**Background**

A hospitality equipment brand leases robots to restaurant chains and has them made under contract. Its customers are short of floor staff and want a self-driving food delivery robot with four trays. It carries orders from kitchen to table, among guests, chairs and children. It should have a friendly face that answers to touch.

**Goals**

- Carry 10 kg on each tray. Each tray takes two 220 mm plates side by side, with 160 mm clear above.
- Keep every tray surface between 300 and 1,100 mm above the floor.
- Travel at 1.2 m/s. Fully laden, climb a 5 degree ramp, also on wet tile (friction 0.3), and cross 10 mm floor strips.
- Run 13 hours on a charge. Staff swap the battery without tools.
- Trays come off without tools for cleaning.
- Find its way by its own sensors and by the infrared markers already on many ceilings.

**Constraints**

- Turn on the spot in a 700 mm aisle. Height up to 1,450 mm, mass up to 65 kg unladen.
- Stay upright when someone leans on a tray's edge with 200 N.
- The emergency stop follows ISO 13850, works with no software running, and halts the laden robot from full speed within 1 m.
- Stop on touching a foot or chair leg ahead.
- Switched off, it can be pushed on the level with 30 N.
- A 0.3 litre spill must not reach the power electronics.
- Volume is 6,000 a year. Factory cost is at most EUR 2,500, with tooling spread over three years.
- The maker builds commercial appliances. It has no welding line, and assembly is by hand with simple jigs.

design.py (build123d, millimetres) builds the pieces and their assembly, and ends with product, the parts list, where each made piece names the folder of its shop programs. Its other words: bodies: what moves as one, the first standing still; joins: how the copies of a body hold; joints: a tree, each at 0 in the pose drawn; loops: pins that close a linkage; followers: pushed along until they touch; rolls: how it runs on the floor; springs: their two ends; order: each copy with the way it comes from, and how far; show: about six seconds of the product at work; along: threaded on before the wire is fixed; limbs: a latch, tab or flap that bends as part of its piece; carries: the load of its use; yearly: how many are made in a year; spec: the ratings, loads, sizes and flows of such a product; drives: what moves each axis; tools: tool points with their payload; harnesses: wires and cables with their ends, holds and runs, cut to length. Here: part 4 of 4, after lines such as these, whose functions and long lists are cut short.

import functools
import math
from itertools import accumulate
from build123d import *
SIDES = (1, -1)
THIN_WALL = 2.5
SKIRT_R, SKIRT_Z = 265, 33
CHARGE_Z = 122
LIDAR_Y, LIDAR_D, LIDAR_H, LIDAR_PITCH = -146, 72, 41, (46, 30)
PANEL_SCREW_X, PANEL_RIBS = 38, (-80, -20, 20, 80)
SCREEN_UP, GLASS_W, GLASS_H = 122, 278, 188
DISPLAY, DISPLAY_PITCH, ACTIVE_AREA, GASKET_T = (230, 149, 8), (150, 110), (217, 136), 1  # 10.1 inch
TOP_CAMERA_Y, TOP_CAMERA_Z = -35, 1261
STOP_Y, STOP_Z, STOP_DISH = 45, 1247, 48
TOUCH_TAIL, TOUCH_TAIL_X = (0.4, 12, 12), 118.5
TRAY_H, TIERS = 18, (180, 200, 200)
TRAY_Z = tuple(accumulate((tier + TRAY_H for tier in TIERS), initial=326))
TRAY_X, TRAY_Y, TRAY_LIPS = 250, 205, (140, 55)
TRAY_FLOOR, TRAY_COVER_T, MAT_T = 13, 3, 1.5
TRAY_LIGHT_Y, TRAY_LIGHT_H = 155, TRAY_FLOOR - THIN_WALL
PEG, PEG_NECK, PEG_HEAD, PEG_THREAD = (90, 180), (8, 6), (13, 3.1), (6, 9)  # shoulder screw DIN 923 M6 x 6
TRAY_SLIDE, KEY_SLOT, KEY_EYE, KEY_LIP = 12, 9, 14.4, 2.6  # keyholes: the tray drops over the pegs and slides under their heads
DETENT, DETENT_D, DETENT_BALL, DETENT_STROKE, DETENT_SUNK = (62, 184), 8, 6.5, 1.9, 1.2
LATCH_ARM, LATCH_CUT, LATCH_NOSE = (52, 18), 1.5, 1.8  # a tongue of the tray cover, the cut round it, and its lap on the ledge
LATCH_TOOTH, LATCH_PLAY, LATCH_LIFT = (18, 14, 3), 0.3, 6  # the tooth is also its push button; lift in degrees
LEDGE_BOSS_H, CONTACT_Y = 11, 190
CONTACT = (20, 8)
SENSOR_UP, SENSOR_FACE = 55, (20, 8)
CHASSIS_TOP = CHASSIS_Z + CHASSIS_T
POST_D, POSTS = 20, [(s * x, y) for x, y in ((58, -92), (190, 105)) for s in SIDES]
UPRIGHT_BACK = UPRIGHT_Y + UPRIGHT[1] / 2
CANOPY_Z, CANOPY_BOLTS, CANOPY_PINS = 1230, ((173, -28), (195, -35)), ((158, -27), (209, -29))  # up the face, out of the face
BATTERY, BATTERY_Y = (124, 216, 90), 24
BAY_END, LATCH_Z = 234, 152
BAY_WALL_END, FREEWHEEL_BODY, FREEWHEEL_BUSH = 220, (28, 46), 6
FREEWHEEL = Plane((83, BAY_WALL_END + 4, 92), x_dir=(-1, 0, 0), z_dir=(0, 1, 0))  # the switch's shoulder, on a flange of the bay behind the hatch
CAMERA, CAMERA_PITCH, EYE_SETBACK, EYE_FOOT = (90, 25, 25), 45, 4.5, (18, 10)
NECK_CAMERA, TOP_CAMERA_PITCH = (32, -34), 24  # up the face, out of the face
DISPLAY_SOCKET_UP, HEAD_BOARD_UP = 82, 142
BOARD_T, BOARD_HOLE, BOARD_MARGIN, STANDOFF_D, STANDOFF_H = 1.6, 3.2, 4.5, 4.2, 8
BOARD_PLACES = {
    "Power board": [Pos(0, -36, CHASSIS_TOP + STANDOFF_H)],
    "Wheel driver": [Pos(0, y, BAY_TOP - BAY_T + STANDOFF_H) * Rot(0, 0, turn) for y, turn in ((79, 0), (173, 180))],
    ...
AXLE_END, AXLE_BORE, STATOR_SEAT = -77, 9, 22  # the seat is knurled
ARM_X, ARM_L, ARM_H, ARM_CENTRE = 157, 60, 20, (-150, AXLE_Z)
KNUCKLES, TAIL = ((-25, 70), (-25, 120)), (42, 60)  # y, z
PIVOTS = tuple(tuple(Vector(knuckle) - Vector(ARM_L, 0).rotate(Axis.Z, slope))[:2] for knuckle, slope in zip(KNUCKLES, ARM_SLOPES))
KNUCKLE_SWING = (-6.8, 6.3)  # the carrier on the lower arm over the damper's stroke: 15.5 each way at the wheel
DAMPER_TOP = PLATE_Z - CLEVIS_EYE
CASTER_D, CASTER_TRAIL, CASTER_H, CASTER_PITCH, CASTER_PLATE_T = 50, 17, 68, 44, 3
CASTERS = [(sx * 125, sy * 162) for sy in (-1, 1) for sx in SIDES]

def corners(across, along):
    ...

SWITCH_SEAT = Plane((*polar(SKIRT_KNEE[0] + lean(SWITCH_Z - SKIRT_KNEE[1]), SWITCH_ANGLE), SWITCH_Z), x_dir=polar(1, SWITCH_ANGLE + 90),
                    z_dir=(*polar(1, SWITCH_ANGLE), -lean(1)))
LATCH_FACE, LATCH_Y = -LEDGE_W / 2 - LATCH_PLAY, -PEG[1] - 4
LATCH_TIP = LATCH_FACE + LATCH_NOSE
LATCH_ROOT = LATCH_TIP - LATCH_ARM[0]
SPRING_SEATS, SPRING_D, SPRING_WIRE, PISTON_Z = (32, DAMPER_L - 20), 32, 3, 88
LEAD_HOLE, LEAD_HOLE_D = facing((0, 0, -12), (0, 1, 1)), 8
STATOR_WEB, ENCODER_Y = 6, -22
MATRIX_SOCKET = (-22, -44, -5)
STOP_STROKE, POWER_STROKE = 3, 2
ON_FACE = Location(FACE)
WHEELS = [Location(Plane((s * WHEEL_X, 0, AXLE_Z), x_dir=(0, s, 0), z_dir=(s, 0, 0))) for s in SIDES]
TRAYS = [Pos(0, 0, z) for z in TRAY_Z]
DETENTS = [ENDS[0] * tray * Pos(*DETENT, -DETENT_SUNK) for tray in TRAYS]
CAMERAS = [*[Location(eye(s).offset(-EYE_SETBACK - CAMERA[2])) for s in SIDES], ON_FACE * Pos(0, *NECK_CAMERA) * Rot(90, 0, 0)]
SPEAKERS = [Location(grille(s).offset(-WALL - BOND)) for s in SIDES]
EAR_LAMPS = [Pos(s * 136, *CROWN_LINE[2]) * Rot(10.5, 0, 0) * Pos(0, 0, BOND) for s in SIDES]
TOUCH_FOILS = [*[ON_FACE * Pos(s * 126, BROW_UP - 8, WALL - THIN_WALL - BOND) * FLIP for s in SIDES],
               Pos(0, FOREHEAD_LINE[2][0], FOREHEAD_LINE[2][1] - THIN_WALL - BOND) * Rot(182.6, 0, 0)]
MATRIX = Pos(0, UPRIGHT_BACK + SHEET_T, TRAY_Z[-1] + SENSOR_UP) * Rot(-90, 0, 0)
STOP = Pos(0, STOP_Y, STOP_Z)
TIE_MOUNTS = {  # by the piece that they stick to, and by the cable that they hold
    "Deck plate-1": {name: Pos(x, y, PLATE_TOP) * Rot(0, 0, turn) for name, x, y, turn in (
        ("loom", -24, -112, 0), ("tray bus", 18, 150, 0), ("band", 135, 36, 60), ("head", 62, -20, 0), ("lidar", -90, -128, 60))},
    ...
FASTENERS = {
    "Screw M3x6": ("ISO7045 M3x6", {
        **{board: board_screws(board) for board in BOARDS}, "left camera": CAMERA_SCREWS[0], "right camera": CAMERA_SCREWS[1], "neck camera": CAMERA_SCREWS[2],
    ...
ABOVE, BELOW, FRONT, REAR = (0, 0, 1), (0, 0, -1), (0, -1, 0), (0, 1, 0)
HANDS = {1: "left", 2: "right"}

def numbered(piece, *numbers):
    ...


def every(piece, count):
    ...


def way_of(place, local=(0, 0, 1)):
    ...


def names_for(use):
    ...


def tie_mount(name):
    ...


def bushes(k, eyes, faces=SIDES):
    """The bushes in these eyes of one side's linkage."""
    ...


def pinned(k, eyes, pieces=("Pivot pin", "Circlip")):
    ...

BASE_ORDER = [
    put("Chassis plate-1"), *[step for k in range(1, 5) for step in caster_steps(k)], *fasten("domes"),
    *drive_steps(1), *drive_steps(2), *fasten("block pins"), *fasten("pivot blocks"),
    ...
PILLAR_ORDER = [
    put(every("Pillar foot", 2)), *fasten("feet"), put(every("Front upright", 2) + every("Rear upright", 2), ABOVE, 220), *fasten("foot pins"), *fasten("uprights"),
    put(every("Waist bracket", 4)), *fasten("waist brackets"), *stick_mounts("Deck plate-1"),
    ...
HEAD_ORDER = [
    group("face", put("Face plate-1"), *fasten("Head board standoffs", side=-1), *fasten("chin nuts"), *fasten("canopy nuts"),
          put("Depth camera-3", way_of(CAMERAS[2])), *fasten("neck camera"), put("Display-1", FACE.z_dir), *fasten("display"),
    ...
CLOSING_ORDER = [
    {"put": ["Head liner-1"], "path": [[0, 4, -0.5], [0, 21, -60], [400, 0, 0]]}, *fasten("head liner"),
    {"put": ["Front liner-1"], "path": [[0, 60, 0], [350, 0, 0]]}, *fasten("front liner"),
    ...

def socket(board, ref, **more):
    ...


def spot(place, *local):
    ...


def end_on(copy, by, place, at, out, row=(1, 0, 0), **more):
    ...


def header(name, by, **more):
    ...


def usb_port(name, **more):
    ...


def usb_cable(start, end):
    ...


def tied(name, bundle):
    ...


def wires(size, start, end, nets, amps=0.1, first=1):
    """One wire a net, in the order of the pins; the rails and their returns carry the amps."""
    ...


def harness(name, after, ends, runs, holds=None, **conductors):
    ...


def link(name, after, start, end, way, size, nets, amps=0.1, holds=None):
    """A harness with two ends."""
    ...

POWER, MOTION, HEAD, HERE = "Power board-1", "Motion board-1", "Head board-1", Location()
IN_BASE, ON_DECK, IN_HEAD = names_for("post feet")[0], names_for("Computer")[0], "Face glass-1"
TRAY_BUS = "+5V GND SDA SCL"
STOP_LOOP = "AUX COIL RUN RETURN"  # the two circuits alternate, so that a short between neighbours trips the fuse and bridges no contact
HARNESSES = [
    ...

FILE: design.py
    harness("Speakers", ON_DECK, {"amp": header("speakers", "JST PH 4"),
                                  **{hand: end_on(f"Speaker-{k}", "lead", SPEAKERS[k - 1], (20 * SIDES[k - 1], 0, -15), BELOW, pitch=2) for k, hand in HANDS.items()}},
            [["amp", 185, [-120, -66, 280], [-45, -56, 278], "y"], ["y", 155, [10, -52, 192], [75, -52, 188], "left"], ["y", 120, [-42, -54, 192], [-80, -52, 188], "right"]],
            {"y": {"at": [-22, -54, 222], "along": [0, 0, 1]}},
            wires=wires("AWG26", "amp", "left", "LEFT_P LEFT_N", 0.9) + wires("AWG26", "amp", "right", "RIGHT_P RIGHT_N", 0.9, 3)),
    harness("Front loom", names_for("canopy")[0], {
        "panel": header("panel", "DF13 2x15"), "usb2": usb_port("neck camera"), "usb3": usb_port("top camera"), "motion": socket(MOTION, "J5"), "head": socket(HEAD, "J1"),
        "display": end_on("Display-1", "DF13 2x15", ON_FACE, (0, DISPLAY_SOCKET_UP, -DISPLAY[2]), BELOW),
        "neck": end_on("Depth camera-3", "USB-C", CAMERAS[2], (0, 0, 0), BELOW, exit=list(way_of(ON_FACE, BELOW))),
        "top": end_on("Top camera-1", "USB-C", HERE, (0, TOP_CAMERA_Y - 17, CANOPY_Z + 8), FRONT)},
        [["panel", 170, [-105, -58, 284], [-45, -72, 256], "deck"], ["usb2", 120, [-52, -50, 254], "deck"], ["usb3", 140, [-48, -34, 260], "deck"],
         {"via": ["motion", 110, [56, 48, 268], "t", 155, [46, -70, 248], [-8, -82, 250], "deck"], "cover": "twisted"},
         {"via": ["deck", 230, [-18, -185, 252], [-4, -224, 300], "p1", 199, "p2", 219, "p3", 219, "p4"], "cover": "braid"},
         ["p4", 64, "neck"], ["p4", 130, [14, -208, 1075], "display"], ["p4", 140, [-20, -216, 1075], "head"],
         ["p4", 305, [28, -212, 1075], [30, -172, 1146], [10, -118, 1212], "top"]],
        {"deck": tied("loom", 8), "t": tied("head", 3), **{f"p{k}": {"tie": f"Cross member-{k}", "at": [0, 4.5 - UPRIGHT_BACK, z + SENSOR_UP], "along": [0, 0, 1]} for k, z in enumerate(TRAY_Z, 1)}},
        wires=wires("AWG26", "motion", "head", f"+5V_HEAD>+5V GND HEAD_SDA HEAD_SCL {STOP_LOOP}"),
        cables=[{"kind": "LVDS cable", "d": 4.5, "from": "panel", "to": "display", "amps": 0.5},  # 12 V and the touch panel's bus
                usb_cable("usb2", "neck"), usb_cable("usb3", "top")]),
    link("Stop", IN_HEAD, socket(HEAD, "J2"), end_on("Stop switch-1", "JST GH 4", STOP, (0, -7.5, -21), FRONT),
         [135, [-24, -135, 1205], "t", 100, [-8, 5, 1219]], "AWG26", STOP_LOOP, holds={"t": tied("stop", 2.4)}),
    link("Touch panel", IN_HEAD, end_on("Face glass-1", "lead", ON_FACE, (TOUCH_TAIL_X, SCREEN_UP, GASKET_T - TOUCH_TAIL[2]), BELOW, REAR, pitch=1.25),
         end_on("Display-1", "JST GH 4", ON_FACE, (106, SCREEN_UP - 30, -DISPLAY[2]), BELOW, REAR), [45], "AWG28", "+3V3 GND TOUCH_SDA TOUCH_SCL"),
    harness("Touch", "Touch foil-1", {"head": socket(HEAD, "J5", after=IN_HEAD),
                                      **{f"foil{k}": end_on(f"Touch foil-{k}", "lead", TOUCH_FOILS[k - 1], at, out, row) for k, at, out, row in (
        (1, (-11, 0, 0.4), (-1, 0, 0.6), REAR), (2, (11, 0, 0.4), (1, 0, 0.6), REAR), (3, (0, 4, 0.4), (0, 1, 1), (1, 0, 0)))}},
        [["head", 55, "y"], ["y", 110, [60, -150, 1235], "foil1"], ["y", 140, [-60, -150, 1235], "foil2"], ["y", 55, "foil3"]],
        {"y": {"at": [16, -142, 1222], "along": [0, 0, 1]}}, wires=[wire for k in (1, 2, 3) for wire in wires("AWG28", "head", f"foil{k}", f"TOUCH{k}", 0.01, k)]),
    link("Tray bus 1", ON_DECK, socket(MOTION, "J6"), socket("Tray board-1", "J1"), [70, [17, 118, 268], "t", 170, [17, 200, 258], [16, 223, 310]],
         "AWG24", f"+5V_TRAYS>{TRAY_BUS}", 1.7, {"t": tied("tray bus", 3.4)}),
    *[link(f"Tray bus {k}", ON_DECK, socket(f"Tray board-{k - 1}", "J2", keyed="colour"), socket(f"Tray board-{k}", "J1"), [TIERS[k - 2] - 18],
           "AWG24", TRAY_BUS, 1.3) for k in (2, 3, 4)],
    link("Tray bus 5", ON_DECK, socket("Tray board-4", "J2", keyed="colour"), end_on("Dot matrix-1", "JST PH 4", MATRIX, MATRIX_SOCKET, (1, 0, 0), ABOVE), [50],
         "AWG24", TRAY_BUS, 0.6)]

for k, hand in HANDS.items():
    s, side, driver, wheel = SIDES[k - 1], hand.capitalize(), f"Wheel driver-{k}", WHEELS[k - 1]
    over = lambda *local: spot(BOARD_PLACES["Wheel driver"][k - 1], *local)
    HARNESSES += [
        harness(f"{side} motor", f"Encoder head-{k}", {"motor": end_on(f"Stator-{k}", "lead", wheel, (0, 16, STATOR_WEB), (0, -1, -1), pitch=0.5),
                                                       "phases": socket(driver, "J2", fitted_in_place=True, after=IN_BASE),
                                                       "encoder": socket(driver, "J3", fitted_in_place=True, after=IN_BASE)},
                [{"via": ["motor", 90, spot(wheel, *LEAD_HOLE.origin), "seal", 125, [s * 105, 6, 80], [s * 76, 48, 74], "t"], "cover": "sleeve"},
                 ["t", (75, 160)[k - 1], over(92, 0, -8), "phases"], ["t", (105, 200)[k - 1], over(62, -22, 26), "encoder"]],
                {"seal": {"by": f"Axle grommet-{k}", "at": spot(wheel, 0, 0, AXLE_END + 2), "along": [1, 0, 0], "after": f"Axle grommet-{k}"},
                 "t": tied(f"motor {k}", 5.4) | {"after": IN_BASE}},
                wires=wires("AWG18 PTFE", "motor", "phases", "U V W", 7) + wires("AWG28", "motor", "encoder", "+3V3 GND ENC_A ENC_B HALL_U HALL_V HALL_W NTC", first=4)),
        link(f"{side} drive supply", IN_BASE, socket(POWER, f"J{4 - k}", keyed="label"), socket(driver, "J1"),
             ([55, "t", 160, [30, 24, 165], [24, 72, 190]], [55, "t", 195, [-42, 24, 165], [-42, 110, 190]])[k - 1], "AWG16 silicone", f"GND VM_{hand.upper()}>VM", 5,
             {"t": tied(f"supply {k}", 5.8)}),
        link(f"{side} brake", IN_BASE, socket(driver, "J5"),
             end_on("Freewheel switch-1", "lead", Location(FREEWHEEL), (0, -6 * s, -FREEWHEEL_BODY[1]), BELOW, pitch=2.4),
             ([190, [20, 48, 190], [70, 80, 172], [74, 100, 130], "t", 75], [155, [30, 218, 186], [72, 226, 150], "t", 90, [76, 152, 112]])[k - 1],
             "AWG20 silicone", "RUN ARMED REST_U BRAKE_U REST_W BRAKE_W", holds={"t": tied(f"brake {k}", 5.4)}),
        link(f"{side} bus", IN_BASE, socket(driver, "J4"), socket(MOTION, f"J{k + 1}", after=ON_DECK, keyed="label"),
             ([160, [-26, 20, 205], [-26, 22, 262]], [145, [24, 185, 192], "t", 175, [0, 45, 202], [-6, 18, 228], [-6, 24, 264]])[k - 1],
             "AWG26", "AUX CANH CANL GND RUN", 0.2, ({}, {"t": tied("bus", 2.8) | {"after": ON_DECK}})[k - 1]),
        harness(f"{side} camera", IN_BASE, {"eye": end_on(f"Depth camera-{k}", "USB-C", CAMERAS[k - 1], (0, 0, 0), BELOW), "usb": usb_port(f"{hand} camera", after=ON_DECK)},
                [["eye", 135, [s * 30, -140, 100], "t", (250, 225)[k - 1], [s * 24, -66, 176], [s * 4 - 10, s * 9 - 20, 215], [-45, s * 10 + 11, 252], "usb"]],
                {"t": {"tie": f"Post-{k}", "at": [POSTS[k - 1][0] - s * (POST_D / 2 + 1.9), POSTS[k - 1][1], 135], "along": [0, 0, 1]}}, cables=[usb_cable("usb", "eye")]),
        link(f"{side} ear", IN_HEAD, socket(HEAD, f"J{k + 2}", keyed="label"), end_on(f"Ear lamp-{k}", "lead", EAR_LAMPS[k - 1], (-7 * s, 0, 1.2), (-s, 0, 0.2), REAR, pitch=1.5),
             [220, [s * 66, -168, 1182], [s * 50, -112, 1216], [s * 54, -94, 1238], [s * 100, -84, 1250]], "AWG28", "+5V LAMP", 0.04)]

for k, tray in enumerate(TRAYS, 1):
    strips = {hand: end_on(f"Tray LED strip-{2 * k - 2 + n}", "solder", tray, (s * 223.4, TRAY_LIGHT_Y - 1.3, 5.5), (-0.55 * s, 0.83, 0), ABOVE, pitch=2)
              for (n, hand), s in zip(HANDS.items(), (-1, 1))}
    HARNESSES += [
        link(f"Ledge lead {k}", ON_DECK, socket(f"Tray board-{k}", "J3"), end_on(f"Ledge contact-{k}", "JST GH 2", tray, (0, CONTACT_Y + CONTACT[1] / 2, -8), REAR),
             [105, spot(tray, -22, 228, 10), spot(tray, -14, 232, -10), spot(tray, 0, 216, -8)], "AWG28", "LAMP GND", 0.2),
        harness(f"Tray lead {k}", f"@tray light {2 * k}", {"pads": end_on(f"Tray contact-{k}", "solder", tray, (0, CONTACT_Y - CONTACT[1] / 2, 5.5), FRONT, pitch=4), **strips},
                [["pads", 165, spot(tray, s * 22, 160, 6), spot(tray, s * 56, 196, 6), f"{hand} tape", 115, spot(tray, s * 186, 186, 5), hand] for hand, s in zip(strips, (-1, 1))],
                {f"{hand} tape": {"by": "tape", "on": f"Tray-{k}", "at": spot(tray, s * 125, 196, TRAY_FLOOR - THIN_WALL - 0.9), "along": [1, 0, 0]}
                 for hand, s in zip(strips, (-1, 1))},
                wires=[wire for hand in strips for wire in wires("AWG28", "pads", hand, "LAMP GND")])]


# ---------------------------------------------------------------- the product

def tapped(d, spots, start, end, pitch=None, male=False):
    return [{"male": male, "d": d, "pitch": pitch or {3: 0.5, 4: 0.7, 5: 0.8}[d], "from": [x, y, start], "to": [x, y, end]} for x, y in spots]


def bought(name, material, finish, grams, **more):
    return {"bought": name, "material": material, "finish": finish, "grams": grams, **more}


WHITE, BLACK, GRAPHITE, GLOW, SMOKED = "#f2f1ed plastic", "#18181a plastic", "#3a3c40 plastic", "#bfe6ff plastic", "#08080a plastic"
MADE = {
    ("ABS", "#f2f1ed paint"): ["Front panel", "Rear panel"], ("ABS", WHITE): ["Head shell", "Front skirt", "Rear skirt", "Battery hatch"],
    ("ABS", BLACK): ["Front liner", "Rear liner", "Head liner", "Deck cover", "Slot roof", "Tray", "Tray cover"],
    ("ABS", GRAPHITE): ["Slot cover"], ("PC-ABS", GRAPHITE): ["Head top"], ("ABS", "#74777c plastic"): ["Camera fascia"],
    ("PC", GLOW): ["Left ear lens", "Right ear lens", "Light band", "Tray light guide"],
    ("PC", SMOKED): ["Neck window", "Camera window", "Top window"],
    ("rubber EPDM", "#e9e9e6 rubber"): ["Bumper"], ("rubber NR", "#2e2e30 rubber"): ["Tyre"], ("silicone", "#2c2d30 rubber"): ["Tray mat"],
    ("foam", "#050506 rubber"): ["Face gasket", "Bezel tape", "Deck gasket"], ("rubber EPDM", "black rubber"): ["Cable curb"],
    ("aluminium A380", "aluminium"): ["Swing arm", "Wheel carrier", "Caster dome", "Hub", "Hub cover", "Tray frame"], ("aluminium A380", "black paint"): ["Tray ledge"],
    ("aluminium 6063-T6", "aluminium"): ["Front upright", "Rear upright"], ("aluminium 6061-T6", "aluminium"): ["Deck plate", "Pivot block"],
    ("mild steel S235", "zinc steel"): ["Chassis plate", "Pillar foot", "Clevis"],
    ("galvanised steel DX51D", "zinc steel"): ["Cross member", "Waist bracket", "Camera bracket", "Battery bay", "Face plate", "Canopy plate"],
    ("free-cutting steel 11SMnPb30", "zinc steel"): ["Post", "Axle spacer"], ("steel C45", "blackened steel"): ["Axle"], ("bolt steel 23MnB4", "blackened steel"): ["Pivot pin"],
    ("FR4", "green plastic"): ["Power board", "Wheel driver", "Motion board", "Tray board", "Head board"],
}
CASTER = "swivel castor 50 mm, plate 56 x 56, ball race, polyurethane wheel on ball bearings, 40 kg"
DAMPER = "coil-over damper 140 mm, stroke 40, spring 4 N/mm, free length 110.5, fitted 88"  # 90 N x 1.28 and its own weight: each wheel bears 150 N
MOTOR = "frameless outer-rotor brushless motor 126 x 26, 30 poles, 24 V 200 W 7 N m, 1 N m/A, 0.4 ohm, with three Hall sensors and thermistor"
ENCODER = "magnetic ring encoder 37 x 45, 4096 counts, 3.3 V"
STOP_SWITCH = "emergency stop switch 16 mm, latching, 2 NC, 30 V 2 A"
ON_SWITCH = "momentary push switch 19 mm with return spring, 1 NO, gold contacts, 36 V 0.1 A"
CAM_SWITCH = "rotary cam switch 16 mm, on-off with detents, 6 poles, 48 V 10 A, with leads"
PLUNGER = "press-in spring ball plunger 8 x 9, stroke 1.9, 8 to 18 N"
BOUGHT = {
    "Caster plate": bought(CASTER, "steel", "zinc steel", 90),
    "Caster fork": bought(CASTER, "steel", "blackened steel", 90), "Caster wheel": bought(CASTER, "polyurethane", "#232325 plastic", 60),
    "Flanged bush": bought("flanged plain bush 10 x 12 x 10, flange 18 x 1", "acetal (POM)", "dark grey plastic", 1),
    # The wheel bearings are bought sealed on both sides, as 6003-2RS
    "Circlip": {"bought": "DIN6799 8"}, "Axle nut": {"bought": "ISO4032 M16x1.5"}, "Magnet": {"bought": "MAGNET 12x3"},
    "Bearing inner ring": {"bought": "BEARING 6003"}, "Bearing outer ring": {"bought": "BEARING 6003"},
    "Damper rod": bought(DAMPER, "steel", "steel", 95), "Damper body": bought(DAMPER, "aluminium", "black paint", 90),
    "Suspension spring": bought(DAMPER, "spring steel", "red paint", 58),
    "Stator": bought(MOTOR, "copper", "copper", 1350), "Rotor": bought(MOTOR, "steel", "steel", 450),
    "Encoder head": bought(ENCODER, "FR4", "green plastic", 4), "Encoder ring": bought(ENCODER, "ferrite", "dark grey plastic", 10),
    "Battery": bought("lithium-ion battery pack 7S8P 25.2 V 25.6 Ah with protection, thermistor, serial gauge and 29.4 V charging socket with a break contact",
                      "ABS", "#26282c plastic", 4600),
    "Battery dock": bought("blind-mate battery connector, 2 poles of 40 A and 4 signal poles", "PA6", "black plastic", 22),
    "Thumb screw": bought("knurled thumb screw DIN 464 M5 x 10", "steel", "zinc steel", 16, threads=tapped(5, [(0, 0)], 0, -10, male=True)),
    "Computer": bought("Android single-board computer 146 x 102 with heat sink, Wi-Fi and audio amplifier, 12 V 15 W", "FR4", "#1f5c3a plastic", 230),
    "Lidar": bought("360 degree lidar 72 x 41, 25 m, 5 V 2 W", "PC", "#0c0c0e plastic", 190, threads=tapped(3, corners(*LIDAR_PITCH), 0, -7)),
    "Depth camera": bought("RGB-D camera 90 x 25 x 25, USB 5 V 2 W", "aluminium", "#202124 paint", 75, threads=tapped(3, [(s * CAMERA_PITCH / 2, 0) for s in SIDES], 0, 6)),
    "Top camera": bought("infrared marker camera with illuminator, USB 5 V 1 W", "aluminium", "black paint", 40,
                         threads=tapped(3, [(s * TOP_CAMERA_PITCH / 2, 0) for s in SIDES], 0, 6)),
    "Display": bought("10.1 inch display 1280 x 800, LVDS, 12 V 5 W", "glass", "#a9bdf5 plastic", 420, threads=tapped(3, corners(*DISPLAY_PITCH), 0, 6)),
    "Face glass": bought("capacitive touch panel on toughened glass 278 x 188 x 2, with its controller on the tail, 3.3 V",
                         "glass", "clear", 235),
    "Dot matrix": bought("white LED dot-matrix display 64 x 16, pitch 4, on a bowed frame with threaded inserts, 5 V 3 W", "PC", "black plastic", 130,
                         threads=tapped(4, [(s * PANEL_SCREW_X, 0) for s in SIDES], 0, 10)),
    "Speaker": bought("box speaker 78 x 38, 4 ohm 3 W, with adhesive gasket", "ABS", "black plastic", 55),
    "Stop switch": bought(STOP_SWITCH, "PA6", "black plastic", 14, threads=tapped(16, [(0, 0)], 0, -10, 1, True)), "Stop button": bought(STOP_SWITCH, "PA6", "#d3241c plastic", 5),
    "Stop label": bought("self-adhesive yellow label 47 x 0.5, hole 22.6", "PC", "#f5c400 plastic", 1),
    "Stop switch nut": bought("panel nut M16 x 1", "brass", "nickel", 3, threads=tapped(16, [(0, 0)], 0, 3, 1)),
    "Power switch": bought(ON_SWITCH, "aluminium", "#b5502e paint", 17, threads=tapped(19, [(0, 0)], 0, -14, 1, True)),
    "Power button": bought(ON_SWITCH, "aluminium", "#b5502e paint", 3),
    "Power switch nut": bought("panel nut M19 x 1", "brass", "nickel", 4, threads=tapped(19, [(0, 0)], 0, 3, 1)),
    "Freewheel switch": bought(CAM_SWITCH, "PA6", "dark grey plastic", 55, threads=tapped(16, [(0, 0)], 0, FREEWHEEL_BUSH, 1, True)),
    "Freewheel spindle": bought(CAM_SWITCH, "steel", "zinc steel", 6),
    "Freewheel knob": bought("push-on pointer knob 20 x 12 for a 6 mm D spindle", "ABS", "#d3241c plastic", 3),
    "Freewheel switch nut": bought("panel nut M16 x 1", "brass", "nickel", 3, threads=tapped(16, [(0, 0)], 0, 3, 1)),
    "Contact edge": bought("self-adhesive safety contact edge 12 x 5 x 691, closes at 1 mm and 10 N, with 8k2 end resistor and socket, 24 V 10 mA", "TPE", "black rubber", 38),
    "Band LED strip": bought("side-emitting LED strip, blue, 5 V 2.5 W, self-adhesive", "FR4", "white plastic", 30),
    "Tray LED strip": bought("LED strip 5 mm, blue, 5 V 0.5 W, self-adhesive", "FR4", "white plastic", 5),
    "Ear lamp": bought("LED module, blue, 5 V 0.2 W, self-adhesive", "FR4", "white plastic", 1),
    "Touch foil": bought("self-adhesive copper touch electrode 24 x 12, with lead", "copper", "copper", 1),
    "Tray sensor": bought("infrared time-of-flight module, 100 x 45 degrees, to 600 mm, with light barrier and daylight filter, 5 V 0.2 W", "PC", SMOKED, 3),
    "Well plug": bought("blanking plug, hole 13.5", "rubber", "#18181a rubber", 1),
    "Tray contact": bought("contact pad block, 2 poles, 2 A", "PA6", "black plastic", 2),
    "Ledge contact": bought("wiping spring contact block, 2 poles, 2 A, stroke 1.5", "PA6", "black plastic", 3),
    "Tray peg": bought("shoulder screw DIN 923 M6 x 6", "steel", "zinc steel", 7, threads=tapped(PEG_THREAD[0], [(0, 0)], 0, -PEG_THREAD[1], 1, True)),
    "Detent sleeve": bought(PLUNGER, "stainless steel", "steel", 1), "Detent ball": bought(PLUNGER, "stainless steel", "steel", 1),
    "Axle grommet": bought("strain-relief grommet, hole 9, cable 5", "rubber", "black rubber", 1),
    "Tie mount": bought("self-adhesive cable tie mount 19 x 19", "PA6", "white plastic", 1),
    **{piece: {"bought": name} for piece, (name, _) in FASTENERS.items()},
    **{pin: bought(FASTENERS[pin][0], "spring steel", "blackened steel", grams) for pin, grams in (("Frame pin", 4), ("Small pin", 1))},
    "Hex standoff": bought(FASTENERS["Hex standoff"][0], "brass", "brass", 2,
                           threads=tapped(3, [(0, 0)], 0, -5.5, male=True) + tapped(3, [(0, 0)], STANDOFF_H, STANDOFF_H - 6)),
}

BODIES, JOINTS, LOOPS, LIMBS, FOLLOWERS, SPRINGS, JOINS = {"frame": ["Chassis plate-1"]}, [], [], [], [], [], []
for k, hand in HANDS.items():
    x, lower, upper, carrier = SIDES[k - 1] * ARM_X, f"{hand} lower arm", f"{hand} upper arm", f"{hand} carrier"
    wheel, rod, body = f"{hand} wheel", f"{hand} damper rod", f"{hand} damper body"
    for n, arm in enumerate((lower, upper)):
        BODIES[arm] = [f"Swing arm-{2 * k - 1 + n}", *pinned(k, (PIVOTS[n], KNUCKLES[n]))]
    BODIES[carrier] = [*[f"{piece}-{k}" for piece in ("Wheel carrier", "Axle", "Axle spacer", "Axle nut", "Axle grommet", "Stator", "Encoder head", "Set screw")],
                       *numbered("Bearing inner ring", 2 * k - 1, 2 * k), *bushes(k, (*KNUCKLES, TAIL))]
    BODIES[wheel] = [*[f"{piece}-{k}" for piece in ("Hub", "Hub cover", "Tyre", "Rotor", "Encoder ring")],
                     *numbered("Bearing outer ring", 2 * k - 1, 2 * k), *names_for(f"hub {k}")]
    BODIES[rod], BODIES[body] = [f"Damper rod-{k}", *pinned(k, [TAIL])], [f"Damper body-{k}"]
    JOINTS += [{"name": lower, "type": "hinge", "on": "frame", "moves": lower, "at": [x, *PIVOTS[0]], "axis": [1, 0, 0]},
               {"name": upper, "type": "hinge", "on": "frame", "moves": upper, "at": [x, *PIVOTS[1]], "axis": [1, 0, 0]},
               {"name": f"{hand} suspension", "type": "hinge", "on": lower, "moves": carrier, "at": [x, *KNUCKLES[0]], "axis": [-1, 0, 0],
                "range": list(KNUCKLE_SWING)},
               {"name": wheel, "type": "hinge", "on": carrier, "moves": wheel, "at": list(WHEELS[k - 1].position), "axis": [1, 0, 0]},
               {"name": f"{hand} damper eye", "type": "hinge", "on": carrier, "moves": rod, "at": [x, *TAIL], "axis": [1, 0, 0]},
               {"name": f"{hand} damper", "type": "slide", "on": rod, "moves": body, "at": [x, TAIL[0], TAIL[1] + PISTON_Z], "axis": [0, 0, 1]}]
    LOOPS += [{"between": [upper, carrier], "at": [x, *KNUCKLES[1]], "axis": [1, 0, 0]}, {"between": [body, "frame"], "at": [x, TAIL[0], DAMPER_TOP], "axis": [1, 0, 0]}]
    SPRINGS += [{"copy": f"Suspension spring-{k}", "from": [rod, [x, TAIL[0], TAIL[1] + SPRING_SEATS[0]]], "to": [body, [x, TAIL[0], TAIL[1] + SPRING_SEATS[1]]]}]
    JOINS += [[f"Stator-{k}", f"Axle-{k}", "press"], [f"Encoder head-{k}", f"Stator-{k}", "glue"], [f"Axle grommet-{k}", f"Axle-{k}", "press"],
              [f"Axle nut-{k}", f"Axle-{k}", "glue"],  # thread locker, which a spanner undoes
              *[[f"{piece}-{k}", f"Hub-{k}", "glue"] for piece in ("Tyre", "Rotor", "Encoder ring")],
              [f"Bearing outer ring-{2 * k - 1}", f"Hub-{k}", "press"], [f"Bearing outer ring-{2 * k}", f"Hub cover-{k}", "press"],
              *[[bush, f"Wheel carrier-{k}", "press"] for bush in bushes(k, (*KNUCKLES, TAIL))], *[[bush, f"Pivot block-{k}", "press"] for bush in bushes(k, PIVOTS)]]
    for pins, pieces in ((names_for("block pins")[2 * k - 2:2 * k], (f"Pivot block-{k}", "Chassis plate-1")),
                         (names_for("foot pins")[4 * k - 4:4 * k - 2], (f"Front upright-{k}", "Pillar foot-1")),
                         (names_for("foot pins")[4 * k - 2:4 * k], (f"Rear upright-{k}", "Pillar foot-2")),
                         (names_for("head pins")[2 * k - 2:2 * k], (f"Front upright-{k}", "Face plate-1")),
                         (names_for("canopy pins")[2 * k - 2:2 * k], ("Canopy plate-1", "Face plate-1"))):
        JOINS += [[pin, piece, "press"] for pin in pins for piece in pieces]
for k, (x, y) in enumerate(CASTERS, 1):
    BODIES[f"caster fork {k}"], BODIES[f"caster wheel {k}"] = [f"Caster fork-{k}"], [f"Caster wheel-{k}"]
    JOINTS += [{"name": f"caster swivel {k}", "type": "hinge", "on": "frame", "moves": f"caster fork {k}", "at": [x, y, CASTER_H - 9], "axis": [0, 0, 1]},
               {"name": f"caster wheel {k}", "type": "hinge", "on": f"caster fork {k}", "moves": f"caster wheel {k}", "at": [x, y + CASTER_TRAIL, CASTER_D / 2], "axis": [1, 0, 0]}]
for k, z in enumerate(TRAY_Z, 1):
    pair = (2 * k - 1, 2 * k)
    BODIES[f"tray {k}"] = [*[f"{piece}-{k}" for piece in ("Tray", "Tray frame", "Tray cover", "Tray contact", "Tray mat")], *names_for(f"tray {k}"),
                           *[name for piece in ("Tray light guide", "Tray LED strip") for name in numbered(piece, *pair)]]
    BODIES[f"detent {k}"] = [f"Detent ball-{k}"]
    catch = [f"Detent ball-{k}", f"Tray cover-{k}"]
    JOINTS += [{"name": f"tray {k}", "type": "slide", "on": "frame", "moves": f"tray {k}", "at": [*PEG, z], "axis": [1, 0, 0],
                "holds_by": [f"Tray cover-{k}", f"Tray ledge-{k}"], "after": {f"tray latch {k}": LATCH_LIFT},
                "range": [0, TRAY_SLIDE], "lifts_off": True},  # it lifts off only at the far end, where the pegs' heads pass the eyes
               {"name": f"detent {k}", "type": "slide", "on": "frame", "moves": f"detent {k}", "at": list(DETENTS[k - 1].position), "axis": [0, 0, -1],
                "range": [0, DETENT_STROKE]}]
    LIMBS += [{"name": f"tray latch {k}", "of": f"Tray cover-{k}", "at": [LATCH_ROOT, LATCH_Y, z + TRAY_COVER_T / 2], "axis": [0, -1, 0], "range": [0, LATCH_LIFT],
               "box": [[LATCH_ROOT, LATCH_Y - (LATCH_ARM[1] + LATCH_CUT) / 2, -LATCH_TOOTH[2] - 1],
                       [LATCH_TIP + LATCH_CUT / 2, LATCH_Y + (LATCH_ARM[1] + LATCH_CUT) / 2, TRAY_COVER_T + 1]]}]
    FOLLOWERS += [{"joint": f"detent {k}", "between": catch, "toward": -1}]
    JOINS += [[f"Tray mat-{k}", f"Tray-{k}", "rests"], [f"Detent sleeve-{k}", f"Tray ledge-{k}", "press"],
              [f"Tray contact-{k}", f"Tray cover-{k}", "glue"], [f"Ledge contact-{k}", f"Tray ledge-{k + 4}", "glue"],
              [f"Tray sensor-{k}", f"Tray board-{k}", "solder"], *[[f"{piece}-{n}", f"Tray-{k}", "glue"] for piece in ("Tray light guide", "Tray LED strip") for n in pair]]
BODIES |= {"hatch": ["Battery hatch-1", *every("Magnet", 2)], "thumb screw": ["Thumb screw-1"], "battery": ["Battery-1"],
           "stop button": ["Stop button-1"], "power button": ["Power button-1"], "freewheel knob": ["Freewheel spindle-1", "Freewheel knob-1"]}
JOINTS += [
    {"name": "hatch", "type": "slide", "on": "frame", "moves": "hatch", "at": [0, SKIRT_R, CHARGE_Z], "axis": [0, 1, 0], "range": [0, 300],
     "loose": True},  # its two magnets hold it to the steel tab of the battery bay
    {"name": "thumb screw", "type": "screw", "on": "frame", "moves": "thumb screw", "at": [0, BAY_END, LATCH_Z], "axis": [0, 1, 0], "pitch": 0.8,
     "range": [0, 4680], "comes_out": True},
    {"name": "battery", "type": "slide", "on": "frame", "moves": "battery", "at": [0, BATTERY_Y + BATTERY[1] / 2, CHASSIS_TOP], "axis": [0, 1, 0],
     "range": [0, 245], "comes_out": True, "after": {"thumb screw": 4680}},
    {"name": "stop button", "type": "slide", "on": "frame", "moves": "stop button", "at": [0, STOP_Y, STOP_Z], "axis": [0, 0, -1], "range": [0, STOP_STROKE],
     "holds_by": ["Stop switch-1", "Stop button-1"]},  # it is twisted to let go
    {"name": "power button", "type": "slide", "on": "frame", "moves": "power button", "at": list(SWITCH_SEAT.origin), "axis": list(-SWITCH_SEAT.z_dir),
     "range": [0, POWER_STROKE]},
    {"name": "freewheel knob", "type": "hinge", "on": "frame", "moves": "freewheel knob", "at": list(FREEWHEEL.origin), "axis": [0, 1, 0],
     "range": [0, 90], "holds_by": ["Freewheel switch-1", "Freewheel spindle-1"]}]
JOINS += [
    *[[name, carrier, "glue"] for carrier, names in {
        "Head top-1": ["Left ear lens-1", "Right ear lens-1", "Top window-1", "Stop label-1", "Bezel tape-1", *every("Touch foil", 3)],
        "Head shell-1": ["Neck window-1", "Face gasket-1", "Bezel tape-1", *every("Ear lamp", 2)], "Face gasket-1": ["Face glass-1"],
        "Front liner-1": ["Deck gasket-1"], "Rear liner-1": ["Deck gasket-2"], "Deck plate-1": ["Cable curb-1"],
        "Camera fascia-1": every("Camera window", 2), "Slot cover-1": every("Speaker", 2),
        "Slot roof-1": [*every("Light band", 4), "Band LED strip-1"], "Front skirt-1": ["Bumper-1", "Contact edge-1"], "Battery hatch-1": every("Magnet", 2)}.items()
      for name in names],
    ["Freewheel knob-1", "Freewheel spindle-1", "press"], *[[plug, "Deck cover-1", "press"] for plug in every("Well plug", 4)],
    *[[tie_mount(name), carrier, "glue"] for carrier, mounts in TIE_MOUNTS.items() for name in mounts],
    # Nuts and standoffs are clinched: the sheet flows into their grooves
    *[[name, sheet, "press"] for sheet, uses in {"Battery bay-1": ("Wheel driver standoffs", "latch nut", "dock nuts"),
                                                 "Face plate-1": ("Head board standoffs", "chin nuts", "canopy nuts")}.items() for use in uses for name in names_for(use)],
    *[[name, f"Cross member-{5 + k // 2}", "press"] for k, name in enumerate(names_for("Tray board standoffs"))]]


product = {
    "name": "Four-tray restaurant delivery robot",
    "yearly": 6000,
    "pieces": {**{name: {"folder": name.lower().replace(" ", "_"), "material": material, "finish": finish} for (material, finish), names in MADE.items() for name in names},
               **BOUGHT},
    "bodies": BODIES,
    "joins": JOINS,
    "joints": JOINTS,
    "loops": LOOPS,
    "limbs": LIMBS,
    "followers": FOLLOWERS,
    "springs": SPRINGS,
    "rolls": {"along": [0, -1, 0], "wheels": [*[[f"{hand} wheel", f"Tyre-{k}"] for k, hand in HANDS.items()],
                                              *[[f"caster wheel {k}", f"Caster wheel-{k}"] for k in range(1, 5)]]},
    "drives": [{"joint": f"{hand} wheel", "by": [f"Stator-{k}", f"Rotor-{k}"], "rated": 7, "peak": 18, "speed": 800, "brake": False} for k, hand in HANDS.items()],
    "tools": [{"on": f"Tray-{k}", "at": [0, 0, z + TRAY_FLOOR + MAT_T], "payload_kg": 10} for k, z in enumerate(TRAY_Z, 1)],
    "carries": [{"on": [tray], "newtons": 100} for tray in every("Tray", 4)],
    "harnesses": HARNESSES,
    "order": BASE_ORDER + PILLAR_ORDER + HEAD_ORDER + CLOSING_ORDER,
    "show": [{"move": {"roll": 1000}, "seconds": 2}, {"light": True, "seconds": 1}, {"move": {"roll": 1800}, "seconds": 1.6}],
    "spec": {"size": [541, 565, 1290], "grams": 55000, "volts": 25.2, "run_hours": 13,
             "loads": [{"on": "Tray-4", "newtons": 200, "way": [0, 0, -1], "at": [TRAY_X - 20, 0, TRAY_Z[-1] + TRAY_FLOOR]}]},  # a hand that leans on a tray's edge
}
